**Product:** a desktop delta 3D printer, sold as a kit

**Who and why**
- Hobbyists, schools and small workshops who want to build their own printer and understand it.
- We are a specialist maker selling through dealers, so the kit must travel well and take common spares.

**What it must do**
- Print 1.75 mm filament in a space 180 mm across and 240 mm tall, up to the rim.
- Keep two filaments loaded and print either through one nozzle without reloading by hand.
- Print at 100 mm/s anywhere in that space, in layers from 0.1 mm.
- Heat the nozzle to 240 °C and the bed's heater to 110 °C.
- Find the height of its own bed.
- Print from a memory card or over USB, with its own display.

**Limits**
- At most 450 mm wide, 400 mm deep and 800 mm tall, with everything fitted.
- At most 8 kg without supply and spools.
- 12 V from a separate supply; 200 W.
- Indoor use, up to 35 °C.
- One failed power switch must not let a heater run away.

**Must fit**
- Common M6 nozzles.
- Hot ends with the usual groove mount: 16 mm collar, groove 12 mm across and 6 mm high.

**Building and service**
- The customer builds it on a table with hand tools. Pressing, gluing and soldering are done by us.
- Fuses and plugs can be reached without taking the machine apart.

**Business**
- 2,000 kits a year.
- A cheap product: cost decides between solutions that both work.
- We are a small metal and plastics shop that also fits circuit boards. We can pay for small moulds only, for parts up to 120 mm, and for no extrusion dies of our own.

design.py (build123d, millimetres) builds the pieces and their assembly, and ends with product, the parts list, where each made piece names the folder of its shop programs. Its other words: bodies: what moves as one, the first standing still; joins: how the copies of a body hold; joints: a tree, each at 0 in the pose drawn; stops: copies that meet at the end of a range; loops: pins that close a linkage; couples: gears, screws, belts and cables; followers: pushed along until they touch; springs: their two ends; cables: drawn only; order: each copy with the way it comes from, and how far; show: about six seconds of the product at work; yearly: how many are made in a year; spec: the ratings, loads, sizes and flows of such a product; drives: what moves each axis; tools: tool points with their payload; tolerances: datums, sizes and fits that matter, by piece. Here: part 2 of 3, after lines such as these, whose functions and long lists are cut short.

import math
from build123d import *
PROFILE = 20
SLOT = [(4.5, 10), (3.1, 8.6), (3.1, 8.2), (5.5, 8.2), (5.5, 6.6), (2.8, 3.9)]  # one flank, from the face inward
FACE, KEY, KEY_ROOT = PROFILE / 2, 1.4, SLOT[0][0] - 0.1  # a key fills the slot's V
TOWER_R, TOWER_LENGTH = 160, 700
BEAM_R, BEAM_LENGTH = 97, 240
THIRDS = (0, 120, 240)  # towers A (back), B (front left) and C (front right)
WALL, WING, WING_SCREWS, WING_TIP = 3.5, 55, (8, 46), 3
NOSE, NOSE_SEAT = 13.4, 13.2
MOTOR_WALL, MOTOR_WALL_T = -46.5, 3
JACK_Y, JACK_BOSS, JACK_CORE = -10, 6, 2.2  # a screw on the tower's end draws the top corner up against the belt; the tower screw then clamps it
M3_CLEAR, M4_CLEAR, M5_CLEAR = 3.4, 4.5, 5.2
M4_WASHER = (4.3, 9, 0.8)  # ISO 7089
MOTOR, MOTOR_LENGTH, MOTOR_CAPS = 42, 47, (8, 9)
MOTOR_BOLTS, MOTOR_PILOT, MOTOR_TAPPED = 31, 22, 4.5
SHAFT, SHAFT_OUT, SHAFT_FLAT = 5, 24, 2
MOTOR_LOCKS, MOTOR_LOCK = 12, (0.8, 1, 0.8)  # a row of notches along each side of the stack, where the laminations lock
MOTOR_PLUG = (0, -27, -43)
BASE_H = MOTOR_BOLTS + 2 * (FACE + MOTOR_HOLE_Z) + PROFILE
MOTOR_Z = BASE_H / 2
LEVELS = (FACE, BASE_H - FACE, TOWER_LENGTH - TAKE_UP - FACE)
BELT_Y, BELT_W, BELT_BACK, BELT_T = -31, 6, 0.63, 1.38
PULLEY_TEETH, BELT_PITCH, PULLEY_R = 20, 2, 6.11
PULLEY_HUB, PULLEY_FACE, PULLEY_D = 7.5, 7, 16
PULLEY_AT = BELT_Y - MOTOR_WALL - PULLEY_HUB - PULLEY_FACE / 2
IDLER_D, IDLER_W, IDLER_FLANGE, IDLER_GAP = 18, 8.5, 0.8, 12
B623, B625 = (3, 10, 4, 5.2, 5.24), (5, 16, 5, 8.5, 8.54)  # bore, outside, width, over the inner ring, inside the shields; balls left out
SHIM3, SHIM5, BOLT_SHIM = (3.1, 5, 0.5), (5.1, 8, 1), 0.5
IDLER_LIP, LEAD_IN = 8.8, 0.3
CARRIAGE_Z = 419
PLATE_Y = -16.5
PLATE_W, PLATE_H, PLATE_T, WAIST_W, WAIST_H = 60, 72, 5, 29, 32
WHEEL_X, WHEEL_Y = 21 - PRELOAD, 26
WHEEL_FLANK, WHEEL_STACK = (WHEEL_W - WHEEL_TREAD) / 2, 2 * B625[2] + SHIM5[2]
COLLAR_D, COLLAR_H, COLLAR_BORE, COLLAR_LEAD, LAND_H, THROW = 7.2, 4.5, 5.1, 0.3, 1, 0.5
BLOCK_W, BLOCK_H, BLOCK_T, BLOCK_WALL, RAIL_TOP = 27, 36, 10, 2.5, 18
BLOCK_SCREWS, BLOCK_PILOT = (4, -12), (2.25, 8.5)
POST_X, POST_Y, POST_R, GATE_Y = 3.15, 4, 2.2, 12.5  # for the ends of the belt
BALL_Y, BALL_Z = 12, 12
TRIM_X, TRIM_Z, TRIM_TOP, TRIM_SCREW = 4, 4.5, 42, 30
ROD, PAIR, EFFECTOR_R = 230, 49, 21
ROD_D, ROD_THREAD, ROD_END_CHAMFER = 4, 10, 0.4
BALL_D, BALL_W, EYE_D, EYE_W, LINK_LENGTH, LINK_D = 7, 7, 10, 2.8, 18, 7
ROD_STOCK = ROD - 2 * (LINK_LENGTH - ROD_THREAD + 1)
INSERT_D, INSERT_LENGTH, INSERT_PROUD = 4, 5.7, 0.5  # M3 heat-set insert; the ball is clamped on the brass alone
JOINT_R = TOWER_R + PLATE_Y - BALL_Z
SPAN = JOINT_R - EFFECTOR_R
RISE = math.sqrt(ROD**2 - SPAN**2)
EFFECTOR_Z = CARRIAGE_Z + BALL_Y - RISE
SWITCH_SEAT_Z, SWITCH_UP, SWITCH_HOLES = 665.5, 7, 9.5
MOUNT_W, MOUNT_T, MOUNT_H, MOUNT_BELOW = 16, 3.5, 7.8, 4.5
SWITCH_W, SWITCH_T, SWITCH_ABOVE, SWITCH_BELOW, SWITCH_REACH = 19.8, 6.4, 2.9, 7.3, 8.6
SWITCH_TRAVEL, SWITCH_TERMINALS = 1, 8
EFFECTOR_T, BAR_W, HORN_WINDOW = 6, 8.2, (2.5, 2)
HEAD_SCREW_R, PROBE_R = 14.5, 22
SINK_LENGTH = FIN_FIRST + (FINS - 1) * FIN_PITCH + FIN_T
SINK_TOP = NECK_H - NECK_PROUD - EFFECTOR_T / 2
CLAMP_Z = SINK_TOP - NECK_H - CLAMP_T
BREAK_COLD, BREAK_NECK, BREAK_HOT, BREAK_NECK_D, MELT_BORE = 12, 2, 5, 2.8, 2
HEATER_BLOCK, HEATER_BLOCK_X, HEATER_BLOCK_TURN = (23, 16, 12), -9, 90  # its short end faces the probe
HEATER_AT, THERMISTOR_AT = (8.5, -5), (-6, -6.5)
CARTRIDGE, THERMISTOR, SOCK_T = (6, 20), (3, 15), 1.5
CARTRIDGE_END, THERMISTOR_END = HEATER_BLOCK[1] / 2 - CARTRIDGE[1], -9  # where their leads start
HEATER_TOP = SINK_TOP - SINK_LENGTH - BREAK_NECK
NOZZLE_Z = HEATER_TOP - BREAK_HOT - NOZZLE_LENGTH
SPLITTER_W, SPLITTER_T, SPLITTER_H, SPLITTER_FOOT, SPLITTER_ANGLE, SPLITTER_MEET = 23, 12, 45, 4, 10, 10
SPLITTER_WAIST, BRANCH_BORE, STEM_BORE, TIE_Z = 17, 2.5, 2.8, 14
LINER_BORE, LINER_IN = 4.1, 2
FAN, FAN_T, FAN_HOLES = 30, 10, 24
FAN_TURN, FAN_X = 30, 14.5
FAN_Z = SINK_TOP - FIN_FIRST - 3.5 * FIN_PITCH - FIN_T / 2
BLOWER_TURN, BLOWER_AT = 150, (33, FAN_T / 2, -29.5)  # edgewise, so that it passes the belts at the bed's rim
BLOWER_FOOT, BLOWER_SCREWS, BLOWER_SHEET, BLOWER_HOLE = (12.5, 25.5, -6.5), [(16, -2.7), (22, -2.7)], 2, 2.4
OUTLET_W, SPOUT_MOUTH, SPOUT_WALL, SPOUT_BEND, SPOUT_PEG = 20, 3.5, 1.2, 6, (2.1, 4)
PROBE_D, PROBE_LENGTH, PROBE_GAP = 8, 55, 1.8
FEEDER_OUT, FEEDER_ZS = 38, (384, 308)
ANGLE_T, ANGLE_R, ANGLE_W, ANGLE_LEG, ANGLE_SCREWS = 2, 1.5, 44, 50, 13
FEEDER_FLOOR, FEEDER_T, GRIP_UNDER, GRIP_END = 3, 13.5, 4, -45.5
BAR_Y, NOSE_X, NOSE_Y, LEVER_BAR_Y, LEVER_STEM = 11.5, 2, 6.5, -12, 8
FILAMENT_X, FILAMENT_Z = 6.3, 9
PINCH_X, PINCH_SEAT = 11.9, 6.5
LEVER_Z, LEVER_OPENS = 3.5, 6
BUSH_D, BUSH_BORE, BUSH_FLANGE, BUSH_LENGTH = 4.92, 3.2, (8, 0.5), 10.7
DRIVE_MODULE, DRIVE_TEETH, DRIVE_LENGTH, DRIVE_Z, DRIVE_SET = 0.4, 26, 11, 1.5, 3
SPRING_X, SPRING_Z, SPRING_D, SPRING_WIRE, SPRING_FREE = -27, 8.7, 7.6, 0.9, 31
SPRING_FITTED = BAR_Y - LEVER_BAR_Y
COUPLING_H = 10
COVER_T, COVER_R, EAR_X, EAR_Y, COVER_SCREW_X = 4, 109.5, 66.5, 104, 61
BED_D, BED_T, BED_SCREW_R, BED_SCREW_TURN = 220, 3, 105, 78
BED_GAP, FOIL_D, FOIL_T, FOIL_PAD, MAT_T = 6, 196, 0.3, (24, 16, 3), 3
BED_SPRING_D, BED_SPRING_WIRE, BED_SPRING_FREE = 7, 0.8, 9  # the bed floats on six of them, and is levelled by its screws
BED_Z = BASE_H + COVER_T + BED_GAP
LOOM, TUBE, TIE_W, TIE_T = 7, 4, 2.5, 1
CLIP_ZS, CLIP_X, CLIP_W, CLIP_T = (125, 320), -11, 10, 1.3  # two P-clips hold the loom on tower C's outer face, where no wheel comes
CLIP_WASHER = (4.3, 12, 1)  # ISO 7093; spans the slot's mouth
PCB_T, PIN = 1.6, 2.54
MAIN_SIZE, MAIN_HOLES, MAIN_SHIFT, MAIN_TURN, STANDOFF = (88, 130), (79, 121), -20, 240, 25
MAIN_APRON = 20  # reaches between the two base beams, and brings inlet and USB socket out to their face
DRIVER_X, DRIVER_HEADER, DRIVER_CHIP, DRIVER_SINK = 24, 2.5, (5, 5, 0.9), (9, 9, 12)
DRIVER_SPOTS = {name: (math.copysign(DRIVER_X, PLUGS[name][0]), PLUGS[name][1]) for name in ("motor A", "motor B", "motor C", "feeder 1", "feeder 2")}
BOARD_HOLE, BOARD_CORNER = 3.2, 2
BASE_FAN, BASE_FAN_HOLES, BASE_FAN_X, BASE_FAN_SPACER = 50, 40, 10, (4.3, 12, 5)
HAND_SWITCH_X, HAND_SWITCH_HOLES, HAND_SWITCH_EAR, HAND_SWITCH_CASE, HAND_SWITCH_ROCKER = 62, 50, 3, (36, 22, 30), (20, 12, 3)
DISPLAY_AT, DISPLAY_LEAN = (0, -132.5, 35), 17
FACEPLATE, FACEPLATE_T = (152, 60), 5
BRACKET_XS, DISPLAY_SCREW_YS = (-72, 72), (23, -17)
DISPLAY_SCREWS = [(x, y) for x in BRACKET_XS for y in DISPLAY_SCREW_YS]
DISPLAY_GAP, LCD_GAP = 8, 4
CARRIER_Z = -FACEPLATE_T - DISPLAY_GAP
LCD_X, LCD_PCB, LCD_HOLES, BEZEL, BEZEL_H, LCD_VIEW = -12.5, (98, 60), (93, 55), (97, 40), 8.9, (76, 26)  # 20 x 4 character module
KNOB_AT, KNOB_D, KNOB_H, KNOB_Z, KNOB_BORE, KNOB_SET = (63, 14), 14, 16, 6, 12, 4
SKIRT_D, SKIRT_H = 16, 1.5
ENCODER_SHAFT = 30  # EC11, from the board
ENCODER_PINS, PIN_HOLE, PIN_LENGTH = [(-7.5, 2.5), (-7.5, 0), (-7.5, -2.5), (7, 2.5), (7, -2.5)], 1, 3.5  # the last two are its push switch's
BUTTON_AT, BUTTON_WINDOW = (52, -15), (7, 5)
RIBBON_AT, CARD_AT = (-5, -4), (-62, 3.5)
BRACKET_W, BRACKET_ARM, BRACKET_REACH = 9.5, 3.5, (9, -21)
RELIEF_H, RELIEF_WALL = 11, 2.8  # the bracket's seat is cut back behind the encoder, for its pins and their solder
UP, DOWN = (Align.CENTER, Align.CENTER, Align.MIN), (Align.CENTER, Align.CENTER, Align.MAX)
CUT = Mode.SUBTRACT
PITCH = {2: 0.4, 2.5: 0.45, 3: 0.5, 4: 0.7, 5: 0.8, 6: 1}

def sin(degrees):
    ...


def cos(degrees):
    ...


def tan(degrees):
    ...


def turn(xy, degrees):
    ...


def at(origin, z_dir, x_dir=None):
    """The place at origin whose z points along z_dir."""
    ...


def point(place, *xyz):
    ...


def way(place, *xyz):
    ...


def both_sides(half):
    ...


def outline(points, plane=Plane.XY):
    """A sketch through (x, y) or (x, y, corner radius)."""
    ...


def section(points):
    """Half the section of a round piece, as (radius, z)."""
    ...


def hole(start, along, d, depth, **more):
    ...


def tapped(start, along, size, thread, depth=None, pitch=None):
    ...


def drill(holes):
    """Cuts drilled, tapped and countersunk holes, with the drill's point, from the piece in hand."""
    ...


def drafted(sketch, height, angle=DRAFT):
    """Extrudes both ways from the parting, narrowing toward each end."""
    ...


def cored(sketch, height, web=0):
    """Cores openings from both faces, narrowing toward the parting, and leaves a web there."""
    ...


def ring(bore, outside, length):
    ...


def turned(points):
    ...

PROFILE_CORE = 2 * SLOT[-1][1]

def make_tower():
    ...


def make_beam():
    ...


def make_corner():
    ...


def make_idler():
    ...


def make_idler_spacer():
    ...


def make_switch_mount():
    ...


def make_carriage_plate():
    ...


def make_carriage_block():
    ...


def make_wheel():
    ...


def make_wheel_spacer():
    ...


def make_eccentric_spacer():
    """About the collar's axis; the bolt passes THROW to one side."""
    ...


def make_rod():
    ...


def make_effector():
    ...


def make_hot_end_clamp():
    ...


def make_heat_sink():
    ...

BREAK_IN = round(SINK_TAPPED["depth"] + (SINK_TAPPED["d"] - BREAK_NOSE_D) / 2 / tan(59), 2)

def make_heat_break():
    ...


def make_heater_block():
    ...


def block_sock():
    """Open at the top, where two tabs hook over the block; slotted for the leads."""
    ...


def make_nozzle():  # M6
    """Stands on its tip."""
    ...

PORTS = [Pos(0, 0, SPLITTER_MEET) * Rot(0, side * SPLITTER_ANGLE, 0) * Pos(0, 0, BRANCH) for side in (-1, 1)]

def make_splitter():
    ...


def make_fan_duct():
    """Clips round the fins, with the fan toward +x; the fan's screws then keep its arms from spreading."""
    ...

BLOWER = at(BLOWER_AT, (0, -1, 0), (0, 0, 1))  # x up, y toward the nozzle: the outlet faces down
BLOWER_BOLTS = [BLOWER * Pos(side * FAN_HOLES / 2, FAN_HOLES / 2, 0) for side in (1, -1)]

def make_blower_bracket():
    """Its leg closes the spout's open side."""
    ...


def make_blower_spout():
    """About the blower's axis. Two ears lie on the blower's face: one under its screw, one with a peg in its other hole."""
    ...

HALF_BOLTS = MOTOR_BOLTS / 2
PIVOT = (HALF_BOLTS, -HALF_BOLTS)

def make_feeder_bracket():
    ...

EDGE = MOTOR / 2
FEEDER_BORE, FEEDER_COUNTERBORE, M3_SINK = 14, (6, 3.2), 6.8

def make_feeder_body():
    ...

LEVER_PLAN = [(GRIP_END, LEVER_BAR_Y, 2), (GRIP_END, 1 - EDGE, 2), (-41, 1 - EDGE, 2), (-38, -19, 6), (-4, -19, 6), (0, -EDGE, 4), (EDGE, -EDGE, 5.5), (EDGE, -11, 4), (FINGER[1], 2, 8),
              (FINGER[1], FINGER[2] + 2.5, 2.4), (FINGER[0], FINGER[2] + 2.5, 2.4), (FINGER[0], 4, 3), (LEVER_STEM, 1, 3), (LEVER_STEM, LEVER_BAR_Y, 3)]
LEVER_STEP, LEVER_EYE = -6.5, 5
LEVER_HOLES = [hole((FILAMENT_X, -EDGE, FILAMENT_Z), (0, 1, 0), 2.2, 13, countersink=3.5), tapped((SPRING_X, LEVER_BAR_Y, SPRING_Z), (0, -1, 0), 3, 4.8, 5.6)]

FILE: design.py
def make_feeder_lever():
    with BuildPart() as part:
        extrude(outline(LEVER_PLAN, Plane.XY.offset(LEVER_Z)), FEEDER_T - LEVER_Z)
        with Locations((0, LEVER_STEP, PINCH_SEAT)):
            Box(2 * MOTOR, MOTOR, FEEDER_T, align=(Align.CENTER, Align.MIN, Align.MIN), mode=CUT)
        drill([hole((*PIVOT, FEEDER_T), (0, 0, -1), LEVER_EYE, FEEDER_T), tapped((PINCH_X, 0, PINCH_SEAT), (0, 0, -1), 3, PINCH_SEAT), *LEVER_HOLES])
    return part.part


def make_lever_bush():
    flange, t = BUSH_FLANGE
    return turned([(BUSH_BORE / 2, 0), (flange / 2, 0), (flange / 2, t), (BUSH_D / 2, t), (BUSH_D / 2, BUSH_LENGTH - LEAD_IN), (BUSH_D / 2 - LEAD_IN, BUSH_LENGTH), (BUSH_BORE / 2, BUSH_LENGTH)])


DRIVE_R, DRIVE_BORE = DRIVE_MODULE * (DRIVE_TEETH + 2) / 2, SHAFT + 0.02
DRIVE_TAPPED = [tapped((DRIVE_R, 0, DRIVE_SET), (-1, 0, 0), 3, 4.5, 5.4)]


def make_drive_wheel():
    pitch = DRIVE_MODULE * DRIVE_TEETH / 2
    base, root = pitch * cos(20), pitch - 1.25 * DRIVE_MODULE

    def flank(radius, side, tooth):
        pressure = math.acos(min(base / radius, 1))
        half = 90 / DRIVE_TEETH + math.degrees(tan(20) - math.radians(20) - math.tan(pressure) + pressure)
        return turn((radius, 0), 360 * tooth / DRIVE_TEETH + side * half)

    with BuildPart() as part:
        with BuildSketch():
            with BuildLine():
                for k in range(DRIVE_TEETH):
                    ThreePointArc(*[flank(r, -1, k) for r in (root, pitch, DRIVE_R)])
                    Line(flank(DRIVE_R, -1, k), flank(DRIVE_R, 1, k))
                    ThreePointArc(*[flank(r, 1, k) for r in (DRIVE_R, pitch, root)])
                    Line(flank(root, 1, k), flank(root, -1, k + 1))
            make_face()
            Circle(DRIVE_BORE / 2, mode=CUT)
        extrude(amount=DRIVE_LENGTH)
        drill(DRIVE_TAPPED)
    return part.part


def make_feeder_spring():
    return ring(SPRING_D - 2 * SPRING_WIRE, SPRING_D, SPRING_FITTED)


# ---------------------------------------------------------------- bed, boards and display
BED_SCREWS = [turn((BED_SCREW_R, 0), BED_SCREW_TURN + 60 * k) for k in range(6)]
MAIN = Rot(0, 0, MAIN_TURN) * Pos(0, MAIN_SHIFT, BASE_H - STANDOFF) * Rot(0, 180, 0)
MAIN_POSTS = [MAIN * place for place in GridLocations(*MAIN_HOLES, 2, 2).local_locations]
COVER_TAPPED = [tapped((x, y, COVER_T), (0, 0, -1), 3, COVER_T + 1) for x, y in BED_SCREWS + [point(post)[:2] for post in MAIN_POSTS]]
BED_HOLES = [hole((x, y, BED_T), (0, 0, -1), M3_CLEAR, BED_T + 1, countersink=M3_SINK) for x, y in BED_SCREWS]


def cover_sketch():
    with BuildSketch() as sketch:
        Circle(COVER_R)
        with PolarLocations(0, 3):
            add(outline([(-EAR_X, 0), (-EAR_X, -EAR_Y, 2), (EAR_X, -EAR_Y, 2), (EAR_X, 0)]))
        with Locations(*[turn((side * COVER_SCREW_X, -BEAM_R), a) for a in THIRDS for side in (-1, 1)]):
            Circle(M4_CLEAR / 2, mode=CUT)
        Circle(20, mode=CUT)  # for the bed's leads
    return sketch.sketch


def make_base_cover():
    with BuildPart() as part:
        extrude(cover_sketch(), COVER_T)
        drill(COVER_TAPPED)
    return part.part


def make_bed():
    with BuildPart() as part:
        Cylinder(BED_D / 2, BED_T, align=UP)
        drill(BED_HOLES)
    return part.part


def make_bed_spring():
    return ring(BED_SPRING_D - 2 * BED_SPRING_WIRE, BED_SPRING_D, BED_GAP)


def make_main_board():
    with BuildPart() as part:
        with BuildSketch():
            with Locations((0, -MAIN_APRON / 2)):
                RectangleRounded(MAIN_SIZE[0], MAIN_SIZE[1] + MAIN_APRON, BOARD_CORNER)
            with GridLocations(*MAIN_HOLES, 2, 2):
                Circle(BOARD_HOLE / 2, mode=CUT)
        extrude(amount=PCB_T)
    return part.part


DISPLAY = Pos(*DISPLAY_AT) * Rot(90 - DISPLAY_LEAN, 0, 0)
LCD_SCREWS = [(LCD_X + side * LCD_HOLES[0] / 2, -LCD_HOLES[1] / 2) for side in (-1, 1)]
LCD_SCREW_HOLE, LCD_HEADER = 2.7, (LCD_X - 41 + 7.5 * PIN, LCD_HOLES[1] / 2)  # the middle of 16 pins
CARRIER = (-FACEPLATE[0] / 2, -FACEPLATE[1] / 2 - 1, FACEPLATE[0] / 2, FACEPLATE[1] / 2)


def make_display_board():
    x0, y0, x1, y1 = CARRIER
    with BuildPart() as part:
        with BuildSketch():
            add(outline([(*p, BOARD_CORNER) for p in ((x0, y0), (x1, y0), (x1, y1), (x0, y1))]))
            with Locations(*DISPLAY_SCREWS):
                Circle(BOARD_HOLE / 2, mode=CUT)
            with Locations(*LCD_SCREWS):
                Circle(LCD_SCREW_HOLE / 2, mode=CUT)
            with Locations(KNOB_AT), GridLocations(0, 11.2, 1, 2):  # for the lugs of the EC11 encoder
                SlotOverall(2.8, 1.5, mode=CUT)
            with Locations(KNOB_AT), Locations(*ENCODER_PINS):
                Circle(PIN_HOLE / 2, mode=CUT)
            with Locations(CARD_AT), Locations((9.2, -9.5)):  # for the peg of the SD card socket
                Circle(0.8, mode=CUT)
        extrude(amount=PCB_T)
    return part.part


def faceplate_sketch():
    with BuildSketch() as sketch:
        RectangleRounded(*FACEPLATE, 2)
        with Locations((LCD_X, 0)):
            RectangleRounded(BEZEL[0] + 1, BEZEL[1] + 1, 1, mode=CUT)
        with Locations(*DISPLAY_SCREWS):
            Circle(1.8, mode=CUT)
        with Locations(KNOB_AT):
            Circle(6, mode=CUT)
        with Locations(BUTTON_AT):
            RectangleRounded(*BUTTON_WINDOW, 1, mode=CUT)
    return sketch.sketch


def make_faceplate():
    with BuildPart() as part:
        extrude(faceplate_sketch(), FACEPLATE_T)
    return part.part


def on_bracket(y, z):
    """A point of the display in the bracket's plane: x toward the middle from the beam's centre, y up from its top."""
    p = point(DISPLAY, 0, y, z)
    return (p[1] + BEAM_R, p[2] - BASE_H)


CARRIER_BACK = CARRIER_Z - PCB_T
BRACKET_HOLES = [hole((0, BRACKET_ARM, 0), (0, -1, 0), M4_CLEAR, BRACKET_ARM + 1),
                 *[tapped((*on_bracket(y, CARRIER_BACK), 0), (cos(DISPLAY_LEAN), -sin(DISPLAY_LEAN), 0), 3, 8.5) for y in DISPLAY_SCREW_YS]]


def bracket_moulding():
    foot = on_bracket(DISPLAY_SCREW_YS[1] - 3, CARRIER_BACK)

    def slope(y, inward=0):
        return foot[0] + (y - foot[1]) * tan(DISPLAY_LEAN) + inward

    flank = SLOT[0][0] - 0.3
    key = [(-FACE, -FACE - flank), (KEY - FACE, KEY - FACE - flank), (KEY - FACE, flank - FACE - KEY), (-FACE, flank - FACE)]  # in the beam's outer slot
    top, bottom = (on_bracket(KNOB_AT[1] + side * RELIEF_H / 2, CARRIER_BACK) for side in (1, -1))
    floor, window = -FACE - RELIEF_WALL, bottom[1] - RELIEF_WALL
    relief = [top, (floor, top[1] - (floor - top[0]) * tan(DISPLAY_LEAN), 1), (floor, bottom[1], 1.5), bottom]
    with BuildPart() as part:
        drafted(outline([(BRACKET_REACH[0], 0), (BRACKET_REACH[0], BRACKET_ARM, 1), (BRACKET_REACH[1], BRACKET_ARM, 1), (BRACKET_REACH[1], 0), (slope(0), 0), *relief, (*foot, 1),
                         (-FACE, foot[1] - (-FACE - foot[0]) * tan(DISPLAY_LEAN), 1), *key, (-FACE, 0)]), BRACKET_W)
        cored(outline([(slope(window, 2.3), window, 0.6), (slope(-44, 2.3), -44, 0.8), (-FACE - 2.2, -47.7, 0.8), (-FACE - 2.2, window, 0.6)]), BRACKET_W)
        cored(outline([(slope(-6, 1.5), -6, 0.4), (slope(-10.5, 1.5), -10.5, 0.4), (-FACE - 0.8, -10.5, 0.4), (-FACE - 0.8, -6, 0.4)]), BRACKET_W, 6)
    return part.part


def make_display_bracket():
    with BuildPart() as part:
        add(bracket_moulding())
        drill(BRACKET_HOLES)
    return part.part


KNOB_HOLE, KNOB_CHAMFER = 6.1, 1
KNOB_TAPPED = [tapped((KNOB_D / 2, 0, KNOB_SET), (-1, 0, 0), 3, 5.5, 6.5)]


def make_knob():
    with BuildPart() as part:
        revolve(section([(0, 0), (SKIRT_D / 2, 0), (SKIRT_D / 2, SKIRT_H), (KNOB_D / 2, SKIRT_H), (KNOB_D / 2, KNOB_H - KNOB_CHAMFER), (KNOB_D / 2 - KNOB_CHAMFER, KNOB_H), (0, KNOB_H)]), Axis.Z)
        drill([hole((0, 0, 0), (0, 0, 1), KNOB_HOLE, KNOB_BORE), *KNOB_TAPPED])
    return part.part


# ---------------------------------------------------------------- bought parts
def screw(size, length, head):
    """head: the half section above the bearing face. A hexagon socket is sunk into it."""
    tip, top = 0.12 * size, max(z for _, z in head)
    with BuildPart() as part:
        revolve(section([(0, -length), (size / 2 - tip, -length), (size / 2, tip - length), *head, (0, top)]), Axis.Z)
        with BuildSketch(Plane.XY.offset(top)):
            RegularPolygon(min(0.4 * size, 0.7 * head[-1][0]), 6, major_radius=False)
        extrude(amount=-0.45 * size, mode=CUT)
    return part.part


def cap_screw(size, length):  # ISO 4762
    r = {2: 3.8, 3: 5.5, 4: 7}[size] / 2
    return screw(size, length, [(size / 2, 0), (r, 0), (r, 0.9 * size), (r - 0.09 * size, size)])


def button_screw(size, length):  # ISO 7380
    r, h = {2.5: (2.35, 1.4), 3: (2.85, 1.65), 4: (3.8, 2.2), 5: (4.75, 2.75)}[size]
    return screw(size, length, [(size / 2, 0), (r, 0), (r, 0.15 * h), (0.9 * r, 0.4 * h), (0.7 * r, 0.73 * h), (0.45 * r, h)])


def sunk_screw(length):  # ISO 10642 M3
    return screw(3, length, [(1.5, -1.86), (3.36, 0)])


def set_screw(length):  # ISO 4026 M3
    return screw(3, length, [(1.5, 0)])


def tapping_screw(size, length):
    r, h = {2.2: (2.1, 1.8), 2.9: (2.75, 2.4)}[size]
    with BuildPart() as part:
        revolve(section([(0, -length), (0.1 * size, -length), (size / 2, 0.8 * size - length), (size / 2, 0), (r, 0), (r, 0.58 * h), (0.66 * r, h), (0, h)]), Axis.Z)
        with Locations((0, 0, h)), PolarLocations(0, 2, angular_range=180):
            Box(r, 0.2 * size, h / 2, align=DOWN, mode=CUT)
    return part.part


def nut(size, flats, height, collar=0):
    with BuildPart() as part:
        with BuildSketch():
            RegularPolygon(flats / 2, 6, major_radius=False)
        extrude(amount=height)
        corner, edge = flats / 2 / cos(30) + 0.01, 0.06 * flats
        revolve(section([(0, 0), (flats / 2 - 0.02, 0), (corner, edge), (corner, height - edge), (flats / 2 - 0.02, height), (0, height)]), Axis.Z, mode=Mode.INTERSECT)
        if collar:
            with Locations((0, 0, height)):
                Cone(0.47 * flats, 0.4 * flats, collar, align=UP)
        Cylinder(size / 2, height + collar, align=UP, mode=CUT)
    return part.part


SLOT_NUT = [(2.9, -0.6), (2.9, -1.8), (5, -1.8), (5, -3.4), (3.2, -5.2)]  # from the profile's face


def slot_nut():
    with BuildPart() as part:
        extrude(outline(both_sides(SLOT_NUT), Plane.XZ), 5, both=True)
        Cylinder(2, PROFILE, mode=CUT)
    return part.part


def sprung_nut():
    """A ball on a spring bears on the slot's floor, so that the nut stays where it is pushed in an upright slot."""
    with BuildPart() as part:
        extrude(outline(both_sides(SLOT_NUT), Plane.XZ.offset(-5)), 14)
        Cylinder(2, PROFILE, mode=CUT)
        with Locations((0, -6, 1.5 + PROFILE_CORE / 2 - FACE)):
            Sphere(1.5)
    return part.part


def ball_insert():
    return turned([(1.5, 0), (INSERT_D / 2, 0), (INSERT_D / 2, -INSERT_LENGTH), (1.5, -INSERT_LENGTH)])


def inner_ring(bearing):
    return ring(bearing[0], bearing[3], bearing[2])


def outer_ring(bearing):
    return ring(bearing[4], bearing[1], bearing[2])


def motor_case():
    front, rear = MOTOR_CAPS
    with BuildPart() as part:
        for top, length, corner in ((0, front, 4.5), (-front, MOTOR_LENGTH - front - rear, 7.5), (rear - MOTOR_LENGTH, rear, 4.5)):
            side = MOTOR - 0.4 * (corner > 5)
            with BuildSketch(Plane.XY.offset(top)) as plan:
                Rectangle(side, side)
                chamfer(plan.vertices(), corner)
            extrude(amount=-length)
            if side < MOTOR:
                with Locations(*[(0, 0, top - length * (k + 0.5) / MOTOR_LOCKS) for k in range(MOTOR_LOCKS)]), PolarLocations(side / 2, 4):
                    Box(*MOTOR_LOCK, mode=CUT)
        Cylinder(MOTOR_PILOT / 2, 2, align=UP)
        with Locations((0, -EDGE, MOTOR_PLUG[2])):
            Box(16, -EDGE - MOTOR_PLUG[1], 6, align=(Align.CENTER, Align.MAX, Align.CENTER))
        Cylinder(SHAFT / 2 + 0.03, 3 * MOTOR_LENGTH, mode=CUT)
        with GridLocations(MOTOR_BOLTS, MOTOR_BOLTS, 2, 2):
            Cylinder(1.5, MOTOR_TAPPED, align=DOWN, mode=CUT)
        with Locations((0, 0, -MOTOR_LENGTH)), GridLocations(MOTOR_BOLTS, MOTOR_BOLTS, 2, 2):
            Cylinder(2.8, 1.5, align=UP, mode=CUT)
        with Locations((0, 0, -MOTOR_LENGTH / 2)):
            Cylinder(12.7, 26.2, mode=CUT)
    return part.part


def motor_rotor():
    with BuildPart() as part:
        with Locations((0, 0, 1 - MOTOR_LENGTH)):
            Cylinder(SHAFT / 2, MOTOR_LENGTH - 1 + SHAFT_OUT, align=UP)
        with Locations((0, 0, -MOTOR_LENGTH / 2)):
            Cylinder(12.5, 26)
        with Locations((SHAFT_FLAT, 0, 4)):
            Box(SHAFT, SHAFT, SHAFT_OUT, align=(Align.MIN, Align.CENTER, Align.MIN), mode=CUT)
    return part.part


def pulley():
    with BuildPart() as part:
        Cylinder(PULLEY_D / 2, PULLEY_HUB, align=UP)
        with BuildSketch(Plane.XY.offset(PULLEY_HUB)):
            Circle(PULLEY_R)
            with PolarLocations(PULLEY_R - 0.2, PULLEY_TEETH):
                Circle(0.56, mode=CUT)
        extrude(amount=PULLEY_FACE)
        with Locations((0, 0, PULLEY_HUB + PULLEY_FACE)):
            Cylinder(PULLEY_D / 2, 1.5, align=UP)
        Cylinder(SHAFT / 2, 3 * PULLEY_D, mode=CUT)
        with Locations(*[at((0, 0, PULLEY_HUB / 2), side) for side in ((1, 0, 0), (0, 1, 0))]):
            Cylinder(1.5, PULLEY_D, align=UP, mode=CUT)
    return part.part


BELT_CENTRES, BELT_FREE = LEVELS[2] - MOTOR_Z, 45  # the least length between the block's gate and the idler


def belt():
    """Its teeth sink into the pulley, and ride on the idler's plain drum."""
    low, high = PULLEY_R + BELT_BACK, PULLEY_R + BELT_T
    with BuildPart() as part:
        with BuildSketch():
            with BuildLine():
                ThreePointArc((-low, 0), (0, -low), (low, 0))
                Polyline((low, 0), (low, BELT_CENTRES - BELT_FREE), (high, BELT_CENTRES))
                ThreePointArc((high, BELT_CENTRES), (0, BELT_CENTRES + high), (-high, BELT_CENTRES))
                Line((-high, BELT_CENTRES), (-low, 0))
            make_face()
            with Locations((0, BELT_CENTRES / 2)):
                SlotCenterToCenter(BELT_CENTRES, 2 * PULLEY_R, rotation=90, mode=CUT)
        extrude(amount=BELT_W / 2, both=True)
    return part.part


def belt_fold():
    """An end of the belt, folded round its post and laid back against the strand."""
    tail, outer = PULLEY_R - BELT_T, POST_R + BELT_T
    with BuildPart() as part:
        with BuildSketch():
            with Locations((POST_X, POST_Y)):
                Circle(outer)
            left = turn((outer, 0), 152)
            add(outline([(POST_X + left[0], POST_Y + left[1]), (tail, GATE_Y - 0.5), (tail, BLOCK_H / 2), (PULLEY_R, BLOCK_H / 2), (PULLEY_R, POST_Y), (POST_X, POST_Y)]))
            with Locations((PULLEY_R, 0)):
                Rectangle(BLOCK_W, BLOCK_H, align=Align.MIN, mode=CUT)
            with Locations((POST_X, POST_Y)):
                Circle(POST_R, mode=CUT)
            left = turn((POST_R, 0), 152)
            add(outline([(POST_X + left[0], POST_Y + left[1]), (POST_X + POST_R, POST_Y), (POST_X + POST_R, GATE_Y - 2.3)]), mode=CUT)
        extrude(amount=BELT_W / 2, both=True)
    return part.part


def link_ball():
    with BuildPart() as part:
        Sphere(BALL_D / 2)
        Cylinder(2, BALL_W)
        Cylinder(1.5, BALL_W, mode=CUT)
    return part.part


def link_socket():
    """The eye lies across x; the shank points along z."""
    with BuildPart() as part:
        Cylinder(EYE_D / 2, EYE_W, rotation=(0, 90, 0))
        revolve(section([(0, 4), (EYE_W / 2 + 0.3, 4), (LINK_D / 2 - 0.6, 8), (LINK_D / 2, 10), (LINK_D / 2, LINK_LENGTH), (0, LINK_LENGTH)]), Axis.Z)
        extrude(outline(both_sides([(EYE_D / 2 - 0.6, 2), (2.4, 8)]), Plane.YZ), EYE_W / 2, both=True)
        Sphere(BALL_D / 2 + 0.02, mode=CUT)
        with Locations((0, 0, LINK_LENGTH)):
            Cylinder(ROD_D / 2, ROD_THREAD, align=DOWN, mode=CUT)
    return part.part


def switch_case():
    """Between its holes, terminals up."""
    with BuildPart() as part:
        with Locations((0, SWITCH_ABOVE, 0)):
            Box(SWITCH_W, SWITCH_ABOVE + SWITCH_BELOW, SWITCH_T, align=(Align.CENTER, Align.MAX, Align.MIN))
        with Locations((0, SWITCH_ABOVE, SWITCH_T / 2)), GridLocations(SWITCH_TERMINALS, 0, 3, 1):
            Box(0.6, 3.5, 2, align=(Align.CENTER, Align.MIN, Align.CENTER))
        with GridLocations(SWITCH_HOLES, 0, 2, 1):
            Cylinder(1.2, SWITCH_T, align=UP, mode=CUT)
        with Locations((TRIM_X, -SWITCH_BELOW, SWITCH_T / 2)):
            Box(3.1, 2 + SWITCH_TRAVEL, 4.1, align=(Align.CENTER, Align.MIN, Align.CENTER), mode=CUT)
    return part.part


def switch_button():
    with BuildPart() as part:
        with Locations((TRIM_X, -SWITCH_REACH, SWITCH_T / 2)):
            Box(3, SWITCH_REACH - SWITCH_BELOW + 2, 4, align=(Align.CENTER, Align.MIN, Align.CENTER))
    return part.part


def coupling():  # PC4-M6
    with BuildPart() as part:
        with BuildSketch():
            RegularPolygon(5, 6, major_radius=False, rotation=30)
        extrude(amount=5)
        Cylinder(4.7, COUPLING_H, align=UP)
        Cylinder(3, 5, align=DOWN)
        Cylinder(2.05, COUPLING_H, align=UP, mode=CUT)
        Cylinder(1.2, 5, align=DOWN, mode=CUT)
        add(up(COUPLING_H) * collet(), mode=CUT)
    return part.part


def collet():
    return turned([(2.05, -5), (3.5, -5), (3.5, -3), (2.8, -3), (2.8, 0), (4.75, 0), (4.75, 1.5), (2.05, 1.5)])


LINER_Z = SINK_TOP - SINK_LENGTH + BREAK_IN


def liner():
    """Countersunk at the top, so that a fresh filament finds it."""
    length = EFFECTOR_T / 2 + LINER_IN - LINER_Z
    return turned([(1, 0), (2, 0), (2, length), (1.5, length), (1, length - 1)])


def cable_tie(width, depth):
    """Round a bar of this section and the loom that lies on its +y face."""
    top, near = depth / 2 + LOOM, 0.3 * LOOM
    inside = outline([(width / 2, -depth / 2), (width / 2, depth / 2), (near, top), (-near, top), (-width / 2, depth / 2), (-width / 2, -depth / 2)])
    with BuildPart() as part:
        with BuildSketch() as band:
            add(offset(inside, TIE_T, mode=Mode.PRIVATE))
            with Locations((0, top)):
                Rectangle(4, 3.5, align=(Align.CENTER, Align.MIN))
            add(inside, mode=CUT)
        extrude(band.sketch, TIE_W / 2, both=True)
    return part.part


def loom_clip():
    """About its screw; the two tabs are drawn shut, which closes the loop on the loom."""
    r = LOOM / 2 + CLIP_T
    with BuildPart() as part:
        with BuildSketch(Plane.XZ):
            with Locations((CLIP_X, 0)):
                Rectangle(CLIP_W / 2 - CLIP_X, 2 * CLIP_T, align=Align.MIN)
            with Locations((CLIP_X, r)):
                Circle(r)
                Circle(LOOM / 2, mode=CUT)
        extrude(amount=CLIP_W / 2, both=True)
        fillet(part.edges().filter_by(Axis.Z).group_by(Axis.X)[-1], 4)
        Cylinder(M4_CLEAR / 2, 2 * CLIP_T, align=UP, mode=CUT)
    return part.part


def fan(size, holes, hole_d):
    """Blows toward its struts, at z = 0."""
    with BuildPart() as part:
        with BuildSketch():
            RectangleRounded(size, size, 3)
            Circle(size / 2 - 1, mode=CUT)
            with GridLocations(holes, holes, 2, 2):
                Circle(hole_d / 2, mode=CUT)
        extrude(amount=FAN_T)
        Cylinder(size / 4, FAN_T - 0.5, align=UP)
        with PolarLocations(0, 2, angular_range=180):
            Box(size - 1, 1.5, 1, align=UP)
        with Locations((0, 0, FAN_T / 2 + 0.5)), PolarLocations(0.35 * size - 0.5, 7):
            Box(size / 4 - 1, 0.6, 7, rotation=(45, 0, 0))
    return part.part


def blower():
    """The outlet faces -x."""
    with BuildPart() as part:
        with BuildSketch():
            RectangleRounded(FAN, FAN, 3)
            with GridLocations(FAN_HOLES, FAN_HOLES, 2, 2):
                Circle(1.15, mode=CUT)
        extrude(amount=FAN_T)
        with BuildSketch(Plane.XY.offset(1)):
            Circle(13.5)
            Rectangle(FAN, OUTLET_W, align=(Align.MAX, Align.CENTER))
            Circle(6, mode=CUT)
        extrude(amount=FAN_T - 2, mode=CUT)
        with Locations((0, 0, FAN_T)):
            Cylinder(10, 1, align=DOWN, mode=CUT)
    return part.part


def cylinder(d, length):
    with BuildPart() as part:
        Cylinder(d / 2, length, align=UP)
    return part.part


def heating_foil():
    with BuildPart() as part:
        Cylinder(FOIL_D / 2, FOIL_T, align=DOWN)
        Box(*FOIL_PAD, align=DOWN)
    return part.part


def bed_mat():
    with BuildPart() as part:
        Cylinder(FOIL_D / 2, MAT_T, align=DOWN)
        Box(FOIL_PAD[0] + 2, FOIL_PAD[1] + 2, MAT_T, align=DOWN, mode=CUT)
    return part.part


def stepper_driver():
    """Two rows of eight pins, five pitches apart."""
    with BuildPart() as part:
        with GridLocations(5 * PIN, 0, 2, 1):
            Box(PIN, 8 * PIN, DRIVER_HEADER, align=UP)
        with Locations((0, 0, DRIVER_HEADER)):
            Box(6 * PIN, 8 * PIN, PCB_T, align=UP)
        with Locations((0, 0, DRIVER_HEADER + PCB_T)):
            Box(*DRIVER_CHIP, align=UP)
    return part.part


def driver_sink():
    with BuildPart() as part:
        Box(*DRIVER_SINK, align=UP)
        with Locations((0, 0, 2)), GridLocations(2.7, 0, 3, 1):
            Box(1.8, *DRIVER_SINK[1:], align=UP, mode=CUT)
    return part.part


def standoff():
    with BuildPart() as part:
        with BuildSketch():
            RegularPolygon(2.5, 6, major_radius=False)
        extrude(amount=STANDOFF)
        Cylinder(1.5, STANDOFF + 4, align=UP)
        Cylinder(1.5, 7, align=UP, mode=CUT)
    return part.part


def lcd_board():
    with BuildPart() as part:
        with BuildSketch():
            Rectangle(*LCD_PCB)
            with GridLocations(*LCD_HOLES, 2, 2):
                Circle(1.4, mode=CUT)
        extrude(amount=PCB_T)
        with Locations((LCD_HEADER[0] - LCD_X, LCD_HEADER[1], 0)):
            Box(16 * PIN, PIN, LCD_GAP, align=DOWN)
    return part.part


def lcd_bezel():
    with BuildPart() as part:
        with BuildSketch():
            RectangleRounded(*BEZEL, 1)
            Rectangle(*LCD_VIEW, mode=CUT)
        extrude(amount=BEZEL_H)
    return part.part


def lcd_glass():
    with BuildPart() as part:
        Box(*LCD_VIEW, BEZEL_H - 0.5, align=UP)
    return part.part


def hand_switch():
    """A rocker in a closed case, which stands on two ears."""
    with BuildPart() as part:
        with BuildSketch():
            RectangleRounded(HAND_SWITCH_HOLES + 12, PROFILE, 3)
            with GridLocations(HAND_SWITCH_HOLES, 0, 2, 1):
                Circle(M4_CLEAR / 2, mode=CUT)
        extrude(amount=HAND_SWITCH_EAR)
        Box(*HAND_SWITCH_CASE, align=UP)
        with Locations((0, 0, HAND_SWITCH_CASE[2])):
            Box(*HAND_SWITCH_ROCKER, align=UP)
    return part.part


def encoder_case():
    with BuildPart() as part:
        Box(12, 12, 6.5, align=UP)
        Cylinder(3.5, 13.5, align=UP)
        for x, y in ENCODER_PINS:
            with Locations((x, y, 1)):
                Box(0.3, 0.8, PIN_LENGTH + 1, align=DOWN)
            with Locations((x / 2, y, 1)):
                Box(abs(x), 0.8, 0.3, align=DOWN)
        with Locations((0, 0, 2)):
            Cylinder(3.03, 13.5, align=UP, mode=CUT)
    return part.part


def encoder_shaft():
    with BuildPart() as part:
        with Locations((0, 0, 2)):
            Cylinder(3, ENCODER_SHAFT - 2, align=UP)
        with Locations((1.5, 0, ENCODER_SHAFT)):
            Box(6, 6, KNOB_BORE, align=(Align.MIN, Align.CENTER, Align.MAX), mode=CUT)
    return part.part


# ---------------------------------------------------------------- places
FLIP = Rot(180, 0, 0)
TOWERS = [Rot(0, 0, a) * Pos(0, TOWER_R, 0) for a in THIRDS]
SIDES = [Rot(0, 0, a) * Pos(0, -BEAM_R, 0) for a in THIRDS]
CORNERS = [tower * Pos(0, 0, z) * Rot(0, 180 * (z == LEVELS[0]), 0) for z in LEVELS for tower in TOWERS]

BEAM_SCREWS = [side * (BEAM_LENGTH / 2 - s) for s in WING_SCREWS for side in (-1, 1)]
BEAM_SEATS = [side * at((x, FACE, z), (0, 1, 0), (0, 0, 1)) for z in LEVELS for side in SIDES for x in BEAM_SCREWS]
TOWER_SEATS = [tower * at((0, FACE, z), (0, 1, 0), (1, 0, 0)) for z in LEVELS for tower in TOWERS]
SWITCH_SEATS = [tower * at((0, -FACE, SWITCH_SEAT_Z), (0, -1, 0), (1, 0, 0)) for tower in TOWERS]
FEEDER_SEATS = [TOWERS[1] * at((0, FACE, z + side * ANGLE_SCREWS), (0, 1, 0), (1, 0, 0)) for z in FEEDER_ZS for side in (1, -1)]
CLIP_SEATS = [TOWERS[2] * at((0, FACE, z), (0, 1, 0), (1, 0, 0)) for z in CLIP_ZS]
BASE_FAN_XS = [BASE_FAN_X + side * BASE_FAN_HOLES / 2 for side in (-1, 1)]
BASE_FAN_SEATS = [SIDES[1] * at((x, FACE, LEVELS[0]), (0, 1, 0), (0, 0, 1)) for x in BASE_FAN_XS]
BASE_FAN_AT = SIDES[1] * at((BASE_FAN_X, FACE + BASE_FAN_SPACER[2] + FAN_T, LEVELS[0] + BASE_FAN_HOLES / 2), (0, -1, 0), (1, 0, 0))
HAND_SWITCH_XS = [HAND_SWITCH_X + side * HAND_SWITCH_HOLES / 2 for side in (-1, 1)]
HAND_SWITCH_SEATS = [SIDES[2] * at((x, -FACE, LEVELS[1]), (0, -1, 0), (0, 0, 1)) for x in HAND_SWITCH_XS]
HAND_SWITCH_AT = SIDES[2] * at((HAND_SWITCH_X, -FACE, LEVELS[1]), (0, -1, 0), (1, 0, 0))
COVER_SEATS = [side * at((x, 0, BASE_H), (0, 0, 1), (0, 1, 0)) for side in SIDES for x in (-COVER_SCREW_X, COVER_SCREW_X)]
DISPLAY_SEATS = [SIDES[0] * at((x, 0, BASE_H), (0, 0, 1), (0, 1, 0)) for x in BRACKET_XS]
SWITCHES = [seat * Pos(0, SWITCH_UP, MOUNT_H) for seat in SWITCH_SEATS]
JACKS = [tower * Pos(0, JACK_Y, TOWER_LENGTH) for tower in TOWERS]
IDLERS = [tower * at((0, BELT_Y, LEVELS[2]), (0, -1, 0), (1, 0, 0)) for tower in TOWERS]
DRIVES = [tower * at((0, MOTOR_WALL, MOTOR_Z), (0, 1, 0), (0, 0, side)) for tower, side in zip(TOWERS, (-1, 1, 1))]
FEEDERS = [TOWERS[1] * at((-FACE, FEEDER_OUT, z), (-1, 0, 0), (0, -1, 0)) for z in FEEDER_ZS]
MOTORS = DRIVES + [feeder * Pos(0, 0, -ANGLE_T) for feeder in FEEDERS]
CARRIAGES = [tower * at((0, PLATE_Y, CARRIAGE_Z), (0, -1, 0), (1, 0, 0)) for tower in TOWERS]
WHEEL_SPOTS = [(x, y) for x in (-WHEEL_X, WHEEL_X) for y in (WHEEL_Y, -WHEEL_Y)]
WHEELS = [carriage * Pos(x, y, PLATE_Y) for carriage in CARRIAGES for x, y in WHEEL_SPOTS]
WHEEL_BEARINGS = [wheel * Pos(0, 0, z) for wheel in WHEELS for z in (SHIM5[2] / 2, -WHEEL_STACK / 2)]
IDLER_BEARINGS = [idler * Pos(0, 0, z) for idler in IDLERS for z in (SHIM3[2] / 2, -IDLER_W / 2)]
PINCH_BEARINGS = [feeder * Pos(PINCH_X, 0, PINCH_SEAT + SHIM3[2]) for feeder in FEEDERS]
HEAD = Pos(0, 0, EFFECTOR_Z)
HOT_END = HEAD * Rot(0, 0, HEATER_BLOCK_TURN) * Pos(0, 0, HEATER_TOP)
DUCT = HEAD * Rot(0, 0, FAN_TURN) * Pos(0, 0, FAN_Z)
SINK_FAN = DUCT * at((FAN_X, 0, 0), (1, 0, 0), (0, 1, 0))
COOLER = HEAD * Rot(0, 0, BLOWER_TURN)
SPLITTER = HEAD * Pos(0, 0, EFFECTOR_T / 2)
PROBE = HEAD * Pos(0, -PROBE_R, NOZZLE_Z + PROBE_GAP)
COUPLINGS = [feeder * at((FILAMENT_X, EDGE, FILAMENT_Z), (0, 1, 0), (0, 0, 1)) for feeder in FEEDERS] + [SPLITTER * port for port in PORTS]
ARMS = [(a, side) for a in THIRDS for side in (-1, 1)]
UPPER_BALLS = [Rot(0, 0, a) * at((side * PAIR / 2, JOINT_R, CARRIAGE_Z + BALL_Y), (side, 0, 0), (0, 1, 0)) for a, side in ARMS]
LOWER_BALLS = [Rot(0, 0, a) * at((side * PAIR / 2, EFFECTOR_R, EFFECTOR_Z), (side, 0, 0), (0, 1, 0)) for a, side in ARMS]
RODS = [Rot(0, 0, a) * at((side * PAIR / 2, EFFECTOR_R, EFFECTOR_Z), (0, SPAN, RISE), (1, 0, 0)) for a, side in ARMS]
DRIVERS = [MAIN * Pos(x, y, PCB_T) for x, y in DRIVER_SPOTS.values()]
BED_POSTS = [Pos(x, y, BASE_H + COVER_T) for x, y in BED_SCREWS]
LCD = DISPLAY * Pos(LCD_X, 0, CARRIER_Z + LCD_GAP)
ENCODER = DISPLAY * Pos(*KNOB_AT, CARRIER_Z)
KNOB = DISPLAY * Pos(*KNOB_AT, KNOB_Z)
DISPLAY_POSTS = [DISPLAY * Pos(*p) for p in DISPLAY_SCREWS]
SQUARE = GridLocations(MOTOR_BOLTS, MOTOR_BOLTS, 2, 2).local_locations


def each(part, places, offset=Pos()):
    return [place * offset * part for place in places]


def up(z):
    return Pos(0, 0, z)


if __name__ == "__main__":
    m4x8, m3x16, m3x8, m3x6, m3x4_set, m3_washer = cap_screw(4, 8), cap_screw(3, 16), cap_screw(3, 8), cap_screw(3, 6), set_screw(4), ring(3.2, 7, 0.5)
    shim3, m4_washer, m4x8_button, t_nut, spring_nut = ring(*SHIM3), ring(*M4_WASHER), button_screw(4, 8), slot_nut(), sprung_nut()
    assembly = Compound(children=[
        *each(make_tower(), TOWERS),  # Tower
        *each(make_beam(), [side * at((0, 0, z), (1, 0, 0), (0, 1, 0)) for z in LEVELS for side in SIDES]),  # Beam
        *each(make_corner(), CORNERS),  # Corner
        *each(t_nut, BEAM_SEATS),  # Beam nut
        *each(spring_nut, TOWER_SEATS),  # Tower nut
        *each(spring_nut, SWITCH_SEATS),  # Mount nut
        *each(spring_nut, FEEDER_SEATS),  # Feeder nut
        *each(t_nut, COVER_SEATS),  # Cover nut
        *each(t_nut, DISPLAY_SEATS),  # Display nut
        *each(m4x8, BEAM_SEATS, up(WALL)),  # Beam screw
        *each(m4x8_button, TOWER_SEATS, up(NOSE_SEAT - FACE)),  # Tower screw
        *each(ring(3.2, 9, 0.8), JACKS),  # Tension washer
        *each(button_screw(3, 12), JACKS, up(0.8)),  # Tension screw
        *each(make_idler(), IDLERS),  # Idler
        *each(outer_ring(B623), IDLER_BEARINGS + PINCH_BEARINGS),  # Small bearing outer ring
        *each(inner_ring(B623), IDLER_BEARINGS + PINCH_BEARINGS),  # Small bearing inner ring
        *each(shim3, IDLERS, up(-SHIM3[2] / 2)),  # Idler shim
        *each(make_idler_spacer(), [idler * up(z) for idler in IDLERS for z in (IDLER_W / 2, -IDLER_GAP / 2)]),  # Idler spacer
        *each(cap_screw(3, 25), IDLERS, up(BELT_Y - MOTOR_WALL - MOTOR_WALL_T)),  # Idler axle
        *each(motor_case(), MOTORS),  # Stepper motor
        *each(motor_rotor(), MOTORS),  # Stepper rotor
        *each(m3x6, [drive * bolt for drive in DRIVES for bolt in SQUARE], up(MOTOR_WALL_T)),  # Motor screw
        *each(pulley(), DRIVES, up(PULLEY_AT)),  # Pulley
        *each(m3x4_set, [drive * at((0, 0, PULLEY_AT + PULLEY_HUB / 2), side) * up(r + 4) for drive in DRIVES for side, r in (((1, 0, 0), SHAFT_FLAT), ((0, 1, 0), SHAFT / 2))]),  # Pulley set screw, thread lock
        *each(belt(), TOWERS, at((0, BELT_Y, MOTOR_Z), (0, -1, 0), (1, 0, 0))),  # Belt
        *each(make_switch_mount(), SWITCH_SEATS),  # Switch mount
        *each(m4x8, SWITCH_SEATS, up(MOUNT_T)),  # Mount screw
        *each(switch_case(), SWITCHES),  # End switch
        *each(switch_button(), SWITCHES),  # End switch button
        *each(tapping_screw(2.2, 13), [switch * Pos(side * SWITCH_HOLES / 2, 0, SWITCH_T) for switch in SWITCHES for side in (-1, 1)]),  # Switch screw
        *each(make_carriage_plate(), CARRIAGES, up(-PLATE_T)),  # Carriage plate
        *each(make_carriage_block(), CARRIAGES),  # Carriage block
        *each(tapping_screw(2.9, 13), [carriage * Pos(0, y, -PLATE_T) * FLIP for carriage in CARRIAGES for y in BLOCK_SCREWS]),  # Block screw
        *each(cap_screw(3, TRIM_SCREW), CARRIAGES, at((TRIM_X, TRIM_TOP - 3, TRIM_Z), (0, 1, 0))),  # Trim screw, thread lock
        *each(belt_fold(), [carriage * up(PLATE_Y - BELT_Y) * end for carriage in CARRIAGES for end in (Pos(), FLIP)]),  # Belt end
        *each(make_wheel(), WHEELS),  # Wheel
        *each(outer_ring(B625), WHEEL_BEARINGS),  # Wheel bearing outer ring
        *each(inner_ring(B625), WHEEL_BEARINGS),  # Wheel bearing inner ring
        *each(ring(*SHIM5), WHEELS, up(-SHIM5[2] / 2)),  # Wheel shim
        *each(ring(*SHIM5[:2], BOLT_SHIM), WHEELS, up(-WHEEL_STACK / 2 - BOLT_SHIM)),  # Wheel bolt shim
        *each(make_wheel_spacer(), [carriage * Pos(x, y, -PLATE_T) * FLIP for carriage in CARRIAGES for x, y in WHEEL_SPOTS[:2]]),  # Wheel spacer
        *each(make_eccentric_spacer(), [carriage * at((x, y - math.copysign(THROW, y), -PLATE_T), (0, 0, -1), (0, y, 0)) for carriage in CARRIAGES for x, y in WHEEL_SPOTS[2:]]),  # Eccentric spacer
        *each(button_screw(5, 30), WHEELS, up(-WHEEL_STACK / 2 - BOLT_SHIM) * FLIP),  # Wheel bolt
        *each(ring(5.3, 10, 1), WHEELS, up(-PLATE_Y)),  # Wheel washer
        *each(nut(5, 8, 4.7, 1.5), WHEELS, up(1 - PLATE_Y)),  # Wheel nut
        *each(make_rod(), RODS, up((ROD - ROD_STOCK) / 2)),  # Rod
        *each(link_socket(), [rod * up(ROD) * FLIP for rod in RODS] + RODS),  # Rod end
        *each(link_ball(), UPPER_BALLS + LOWER_BALLS),  # Rod end ball
        *each(ball_insert(), UPPER_BALLS + LOWER_BALLS, up(-BALL_W / 2)),  # Ball insert
        *each(cap_screw(3, 12), UPPER_BALLS + LOWER_BALLS, up(BALL_W / 2)),  # Rod end screw, thread lock
        HEAD * make_effector(),  # Effector-1
        HEAD * up(CLAMP_Z) * make_hot_end_clamp(),  # Hot end clamp-1
        HEAD * up(SINK_TOP) * make_heat_sink(),  # Heat sink-1
        HOT_END * up(-BREAK_HOT) * make_heat_break(),  # Heat break-1
        HOT_END * make_heater_block(),  # Heater block-1
        HEAD * up(NOZZLE_Z) * make_nozzle(),  # Nozzle-1
        HOT_END * at((HEATER_AT[0], CARTRIDGE_END, HEATER_AT[1]), (0, 1, 0)) * cylinder(*CARTRIDGE),  # Cartridge heater-1
        HOT_END * at((THERMISTOR_AT[0], THERMISTOR_END, THERMISTOR_AT[1]), (0, 1, 0)) * cylinder(*THERMISTOR),  # Nozzle thermistor-1
        *each(m3x4_set, [HOT_END * Pos(x, 0, -HEATER_BLOCK[2]) * FLIP for x, _ in (HEATER_AT, THERMISTOR_AT)]),  # Cartridge set screw
        HOT_END * block_sock(),  # Block sock-1
        HEAD * up(LINER_Z) * liner(),  # Liner-1
        SPLITTER * make_splitter(),  # Splitter-1
        *each(m3x16, [SPLITTER * Pos(x, 0, SPLITTER_FOOT) for x in (-HEAD_SCREW_R, HEAD_SCREW_R)]),  # Head screw, thread lock
        DUCT * make_fan_duct(),  # Fan duct-1
        SINK_FAN * fan(FAN, FAN_HOLES, 2.6),  # Sink fan-1
        *each(tapping_screw(2.2, 16), [SINK_FAN * place for place in GridLocations(FAN_HOLES, FAN_HOLES, 2, 2).local_locations], up(FAN_T)),  # Fan screw
        COOLER * make_blower_bracket(),  # Blower bracket-1
        *each(m3x6, [COOLER * Pos(*p, CLAMP_Z - BLOWER_SHEET) * FLIP for p in BLOWER_SCREWS]),  # Blower bracket screw
        COOLER * BLOWER * blower(),  # Blower-1
        COOLER * BLOWER * make_blower_spout(),  # Blower spout-1
        *each(cap_screw(2, 16), [COOLER * bolt * up(ear) for bolt, ear in zip(BLOWER_BOLTS, (0, SPOUT_WALL))], up(FAN_T)),  # Blower screw
        *each(nut(2, 4, 1.6), [COOLER * bolt for bolt in BLOWER_BOLTS], up(-BLOWER_SHEET) * FLIP),  # Blower nut
        PROBE * cylinder(PROBE_D, PROBE_LENGTH),  # Levelling probe-1
        HEAD * Pos(0, -PROBE_R, CLAMP_Z) * FLIP * nut(PROBE_D, 13, 4),  # Probe nut-1
        *each(coupling(), COUPLINGS),  # Coupling
        *each(collet(), COUPLINGS, up(COUPLING_H)),  # Coupling collet
        *each(make_feeder_bracket(), FEEDERS),  # Feeder bracket
        *each(m4_washer, FEEDER_SEATS, up(ANGLE_T)),  # Feeder bracket washer
        *each(m4x8_button, FEEDER_SEATS, up(ANGLE_T + M4_WASHER[2])),  # Feeder bracket screw
        *each(make_feeder_body(), FEEDERS),  # Feeder body
        *each(m3x16, [feeder * Pos(x, HALF_BOLTS, FEEDER_T - FEEDER_COUNTERBORE[1]) for feeder in FEEDERS for x in (-HALF_BOLTS, HALF_BOLTS)]),  # Feeder screw
        *each(sunk_screw(8), FEEDERS, Pos(-HALF_BOLTS, -HALF_BOLTS, FEEDER_FLOOR - 0.04)),  # Feeder floor screw
        *each(make_drive_wheel(), FEEDERS, up(DRIVE_Z)),  # Drive wheel
        *each(set_screw(3), FEEDERS, at((SHAFT_FLAT + 3, 0, DRIVE_Z + DRIVE_SET), (1, 0, 0))),  # Drive set screw, thread lock
        *each(make_feeder_lever(), FEEDERS),  # Feeder lever
        *each(make_lever_bush(), FEEDERS, Pos(*PIVOT, FEEDER_FLOOR)),  # Lever bush
        *each(m3_washer, FEEDERS, Pos(*PIVOT, FEEDER_FLOOR + BUSH_LENGTH)),  # Pivot washer
        *each(cap_screw(3, 20), FEEDERS, Pos(*PIVOT, FEEDER_FLOOR + BUSH_LENGTH + 0.5)),  # Pivot screw
        *each(shim3, [bearing * up(z) for bearing in PINCH_BEARINGS for z in (-SHIM3[2], B623[2])]),  # Pinch shim
        *each(m3x8, PINCH_BEARINGS, up(B623[2] + SHIM3[2])),  # Pinch screw, thread lock
        *each(cap_screw(3, 4), [feeder * at((SPRING_X, y, SPRING_Z), (0, -y, 0)) for feeder in FEEDERS for y in (BAR_Y, LEVER_BAR_Y)]),  # Spring peg
        *each(make_feeder_spring(), FEEDERS, at((SPRING_X, LEVER_BAR_Y, SPRING_Z), (0, 1, 0))),  # Feeder spring
        up(BASE_H) * make_base_cover(),  # Base cover-1
        *each(m4_washer, COVER_SEATS, up(COVER_T)),  # Cover washer
        *each(button_screw(4, 10), COVER_SEATS, up(COVER_T + M4_WASHER[2])),  # Cover screw
        *each(standoff(), MAIN_POSTS, FLIP),  # Standoff
        MAIN * make_main_board(),  # Main board-1
        *each(stepper_driver(), DRIVERS),  # Stepper driver
        *each(driver_sink(), DRIVERS, up(DRIVER_HEADER + PCB_T + DRIVER_CHIP[2]) * Rot(0, 0, 90)),  # Driver heat sink
        *each(m3x6, MAIN_POSTS, up(PCB_T)),  # Board screw
        *each(make_bed_spring(), BED_POSTS),  # Bed spring
        up(BED_Z) * make_bed(),  # Bed-1
        up(BED_Z) * heating_foil(),  # Bed heater-1
        up(BED_Z - FOIL_T) * bed_mat(),  # Bed insulation-1
        *each(sunk_screw(12), BED_POSTS, up(BED_GAP + BED_T - 0.04)),  # Bed screw
        *each(make_display_bracket(), [SIDES[0] * at((x, 0, BASE_H), (1, 0, 0), (0, 1, 0)) for x in BRACKET_XS]),  # Display bracket
        *each(m4x8, DISPLAY_SEATS, up(BRACKET_ARM)),  # Display bracket screw
        DISPLAY * up(CARRIER_BACK) * make_display_board(),  # Display board-1
        LCD * lcd_board(),  # Display module-1
        LCD * up(PCB_T) * lcd_bezel(),  # Display bezel-1
        LCD * up(PCB_T) * lcd_glass(),  # Display glass-1
        *each(ring(2.7, 4.5, LCD_GAP), [DISPLAY * Pos(*p, CARRIER_Z) for p in LCD_SCREWS]),  # Module spacer
        *each(button_screw(2.5, 10), [DISPLAY * Pos(*p, CARRIER_Z + LCD_GAP + PCB_T) for p in LCD_SCREWS]),  # Module screw
        *each(nut(2.5, 5, 2), [DISPLAY * Pos(*p, CARRIER_BACK) * FLIP for p in LCD_SCREWS]),  # Module nut
        ENCODER * encoder_case(),  # Encoder-1
        ENCODER * encoder_shaft(),  # Encoder shaft-1
        *each(ring(3.2, 6, DISPLAY_GAP), DISPLAY_POSTS, up(CARRIER_Z)),  # Display spacer
        DISPLAY * up(-FACEPLATE_T) * make_faceplate(),  # Faceplate-1
        *each(cap_screw(3, 22), DISPLAY_POSTS),  # Faceplate screw
        KNOB * make_knob(),  # Knob-1
        KNOB * at((1.5 + 5, 0, KNOB_SET), (1, 0, 0)) * set_screw(5),  # Knob set screw-1
        SPLITTER * up(TIE_Z) * cable_tie(SPLITTER_WAIST, SPLITTER_T),  # Head cable tie-1
        *each(spring_nut, CLIP_SEATS),  # Clip nut
        *each(loom_clip(), CLIP_SEATS),  # Loom clip
        *each(ring(*CLIP_WASHER), CLIP_SEATS, up(2 * CLIP_T)),  # Clip washer
        *each(m4x8_button, CLIP_SEATS, up(2 * CLIP_T + CLIP_WASHER[2])),  # Clip screw
        *each(t_nut, BASE_FAN_SEATS),  # Base fan nut
        *each(ring(*BASE_FAN_SPACER), BASE_FAN_SEATS),  # Base fan spacer
        BASE_FAN_AT * fan(BASE_FAN, BASE_FAN_HOLES, BASE_FAN_SPACER[0]),  # Base fan-1
        *each(button_screw(4, 20), BASE_FAN_SEATS, up(BASE_FAN_SPACER[2] + FAN_T)),  # Base fan screw
        *each(t_nut, HAND_SWITCH_SEATS),  # Hand switch nut
        HAND_SWITCH_AT * hand_switch(),  # Hand switch-1
        *each(m4x8_button, HAND_SWITCH_SEATS, up(HAND_SWITCH_EAR)),  # Hand switch screw
    ])


# ---------------------------------------------------------------- the product
def some(name, *numbers):
    return [f"{name}-{n}" for n in numbers]


def share(name, count, k):
    """The k-th run of count copies."""
    return some(name, *range(k * count + 1, (k + 1) * count + 1))


def made(name, material, finish, **more):
    return {name: {"folder": name.lower().replace(" ", "_"), "material": material, "finish": finish, **more}}


def bought(what, *names, **more):
    return {name: {"bought": what, **more} for name in names}


def bright(standard, *names):
    return bought(standard, *names, finish="nickel")


def thread(male, d, start, end, pitch=None):
    return {"male": male, "d": d, "pitch": pitch or PITCH[d], "from": list(start), "to": list(end)}


def put(copies, place=Pos(), direction=(0, 0, 1), travel=30):
    return {"put": [copies] if isinstance(copies, str) else copies, "from": way(place, *direction), "travel": travel}


def led(copies, place, *moves):
    return {"put": [copies] if isinstance(copies, str) else copies, "path": [way(place, *move) for move in moves]}


def bearing(kind, n):
    return [f"{kind} bearing outer ring-{n}", f"{kind} bearing inner ring-{n}"]


BLACK, STEEL, NICKEL = "black plastic", "stainless", "nickel"
ANODISED, BRIGHT = "#2e2c2c anodised aluminium", "aluminium"
STEPPER = "stepper motor NEMA 17, 42 x 47, 1.8 deg, 1.3 A, 3.2 ohm, 0.52 N m"  # 0.4 N m at the drivers' 1 A rms
LINK = "ball link M4, steel ball with 3 mm bore"
EC11 = f"rotary encoder EC11 with detents and push switch, flatted shaft {ENCODER_SHAFT} mm"
NUT_THREAD = [thread(False, 4, (0, 0, SLOT_NUT[0][1]), (0, 0, SLOT_NUT[-1][1]))]
pieces = {
    **made("Tower", "aluminium 6063-T6", ANODISED), **made("Beam", "aluminium 6063-T6", ANODISED), **made("Corner", "PA6-GF30", BLACK),
    **made("Idler", "aluminium 6061-T6", BRIGHT), **made("Idler spacer", "brass C360", NICKEL), **made("Switch mount", "ABS", BLACK),
    **made("Carriage plate", "aluminium 5052-H32", ANODISED), **made("Carriage block", "PA6-GF30", BLACK), **made("Wheel", "acetal (POM)", BLACK),
    **made("Wheel spacer", "aluminium 6061-T6", BRIGHT), **made("Eccentric spacer", "brass C360", NICKEL),
    **made("Rod", "stainless steel 304", STEEL, threads=[thread(True, ROD_D, (0, 0, 0), (0, 0, ROD_THREAD)), thread(True, ROD_D, (0, 0, ROD_STOCK - ROD_THREAD), (0, 0, ROD_STOCK))]),
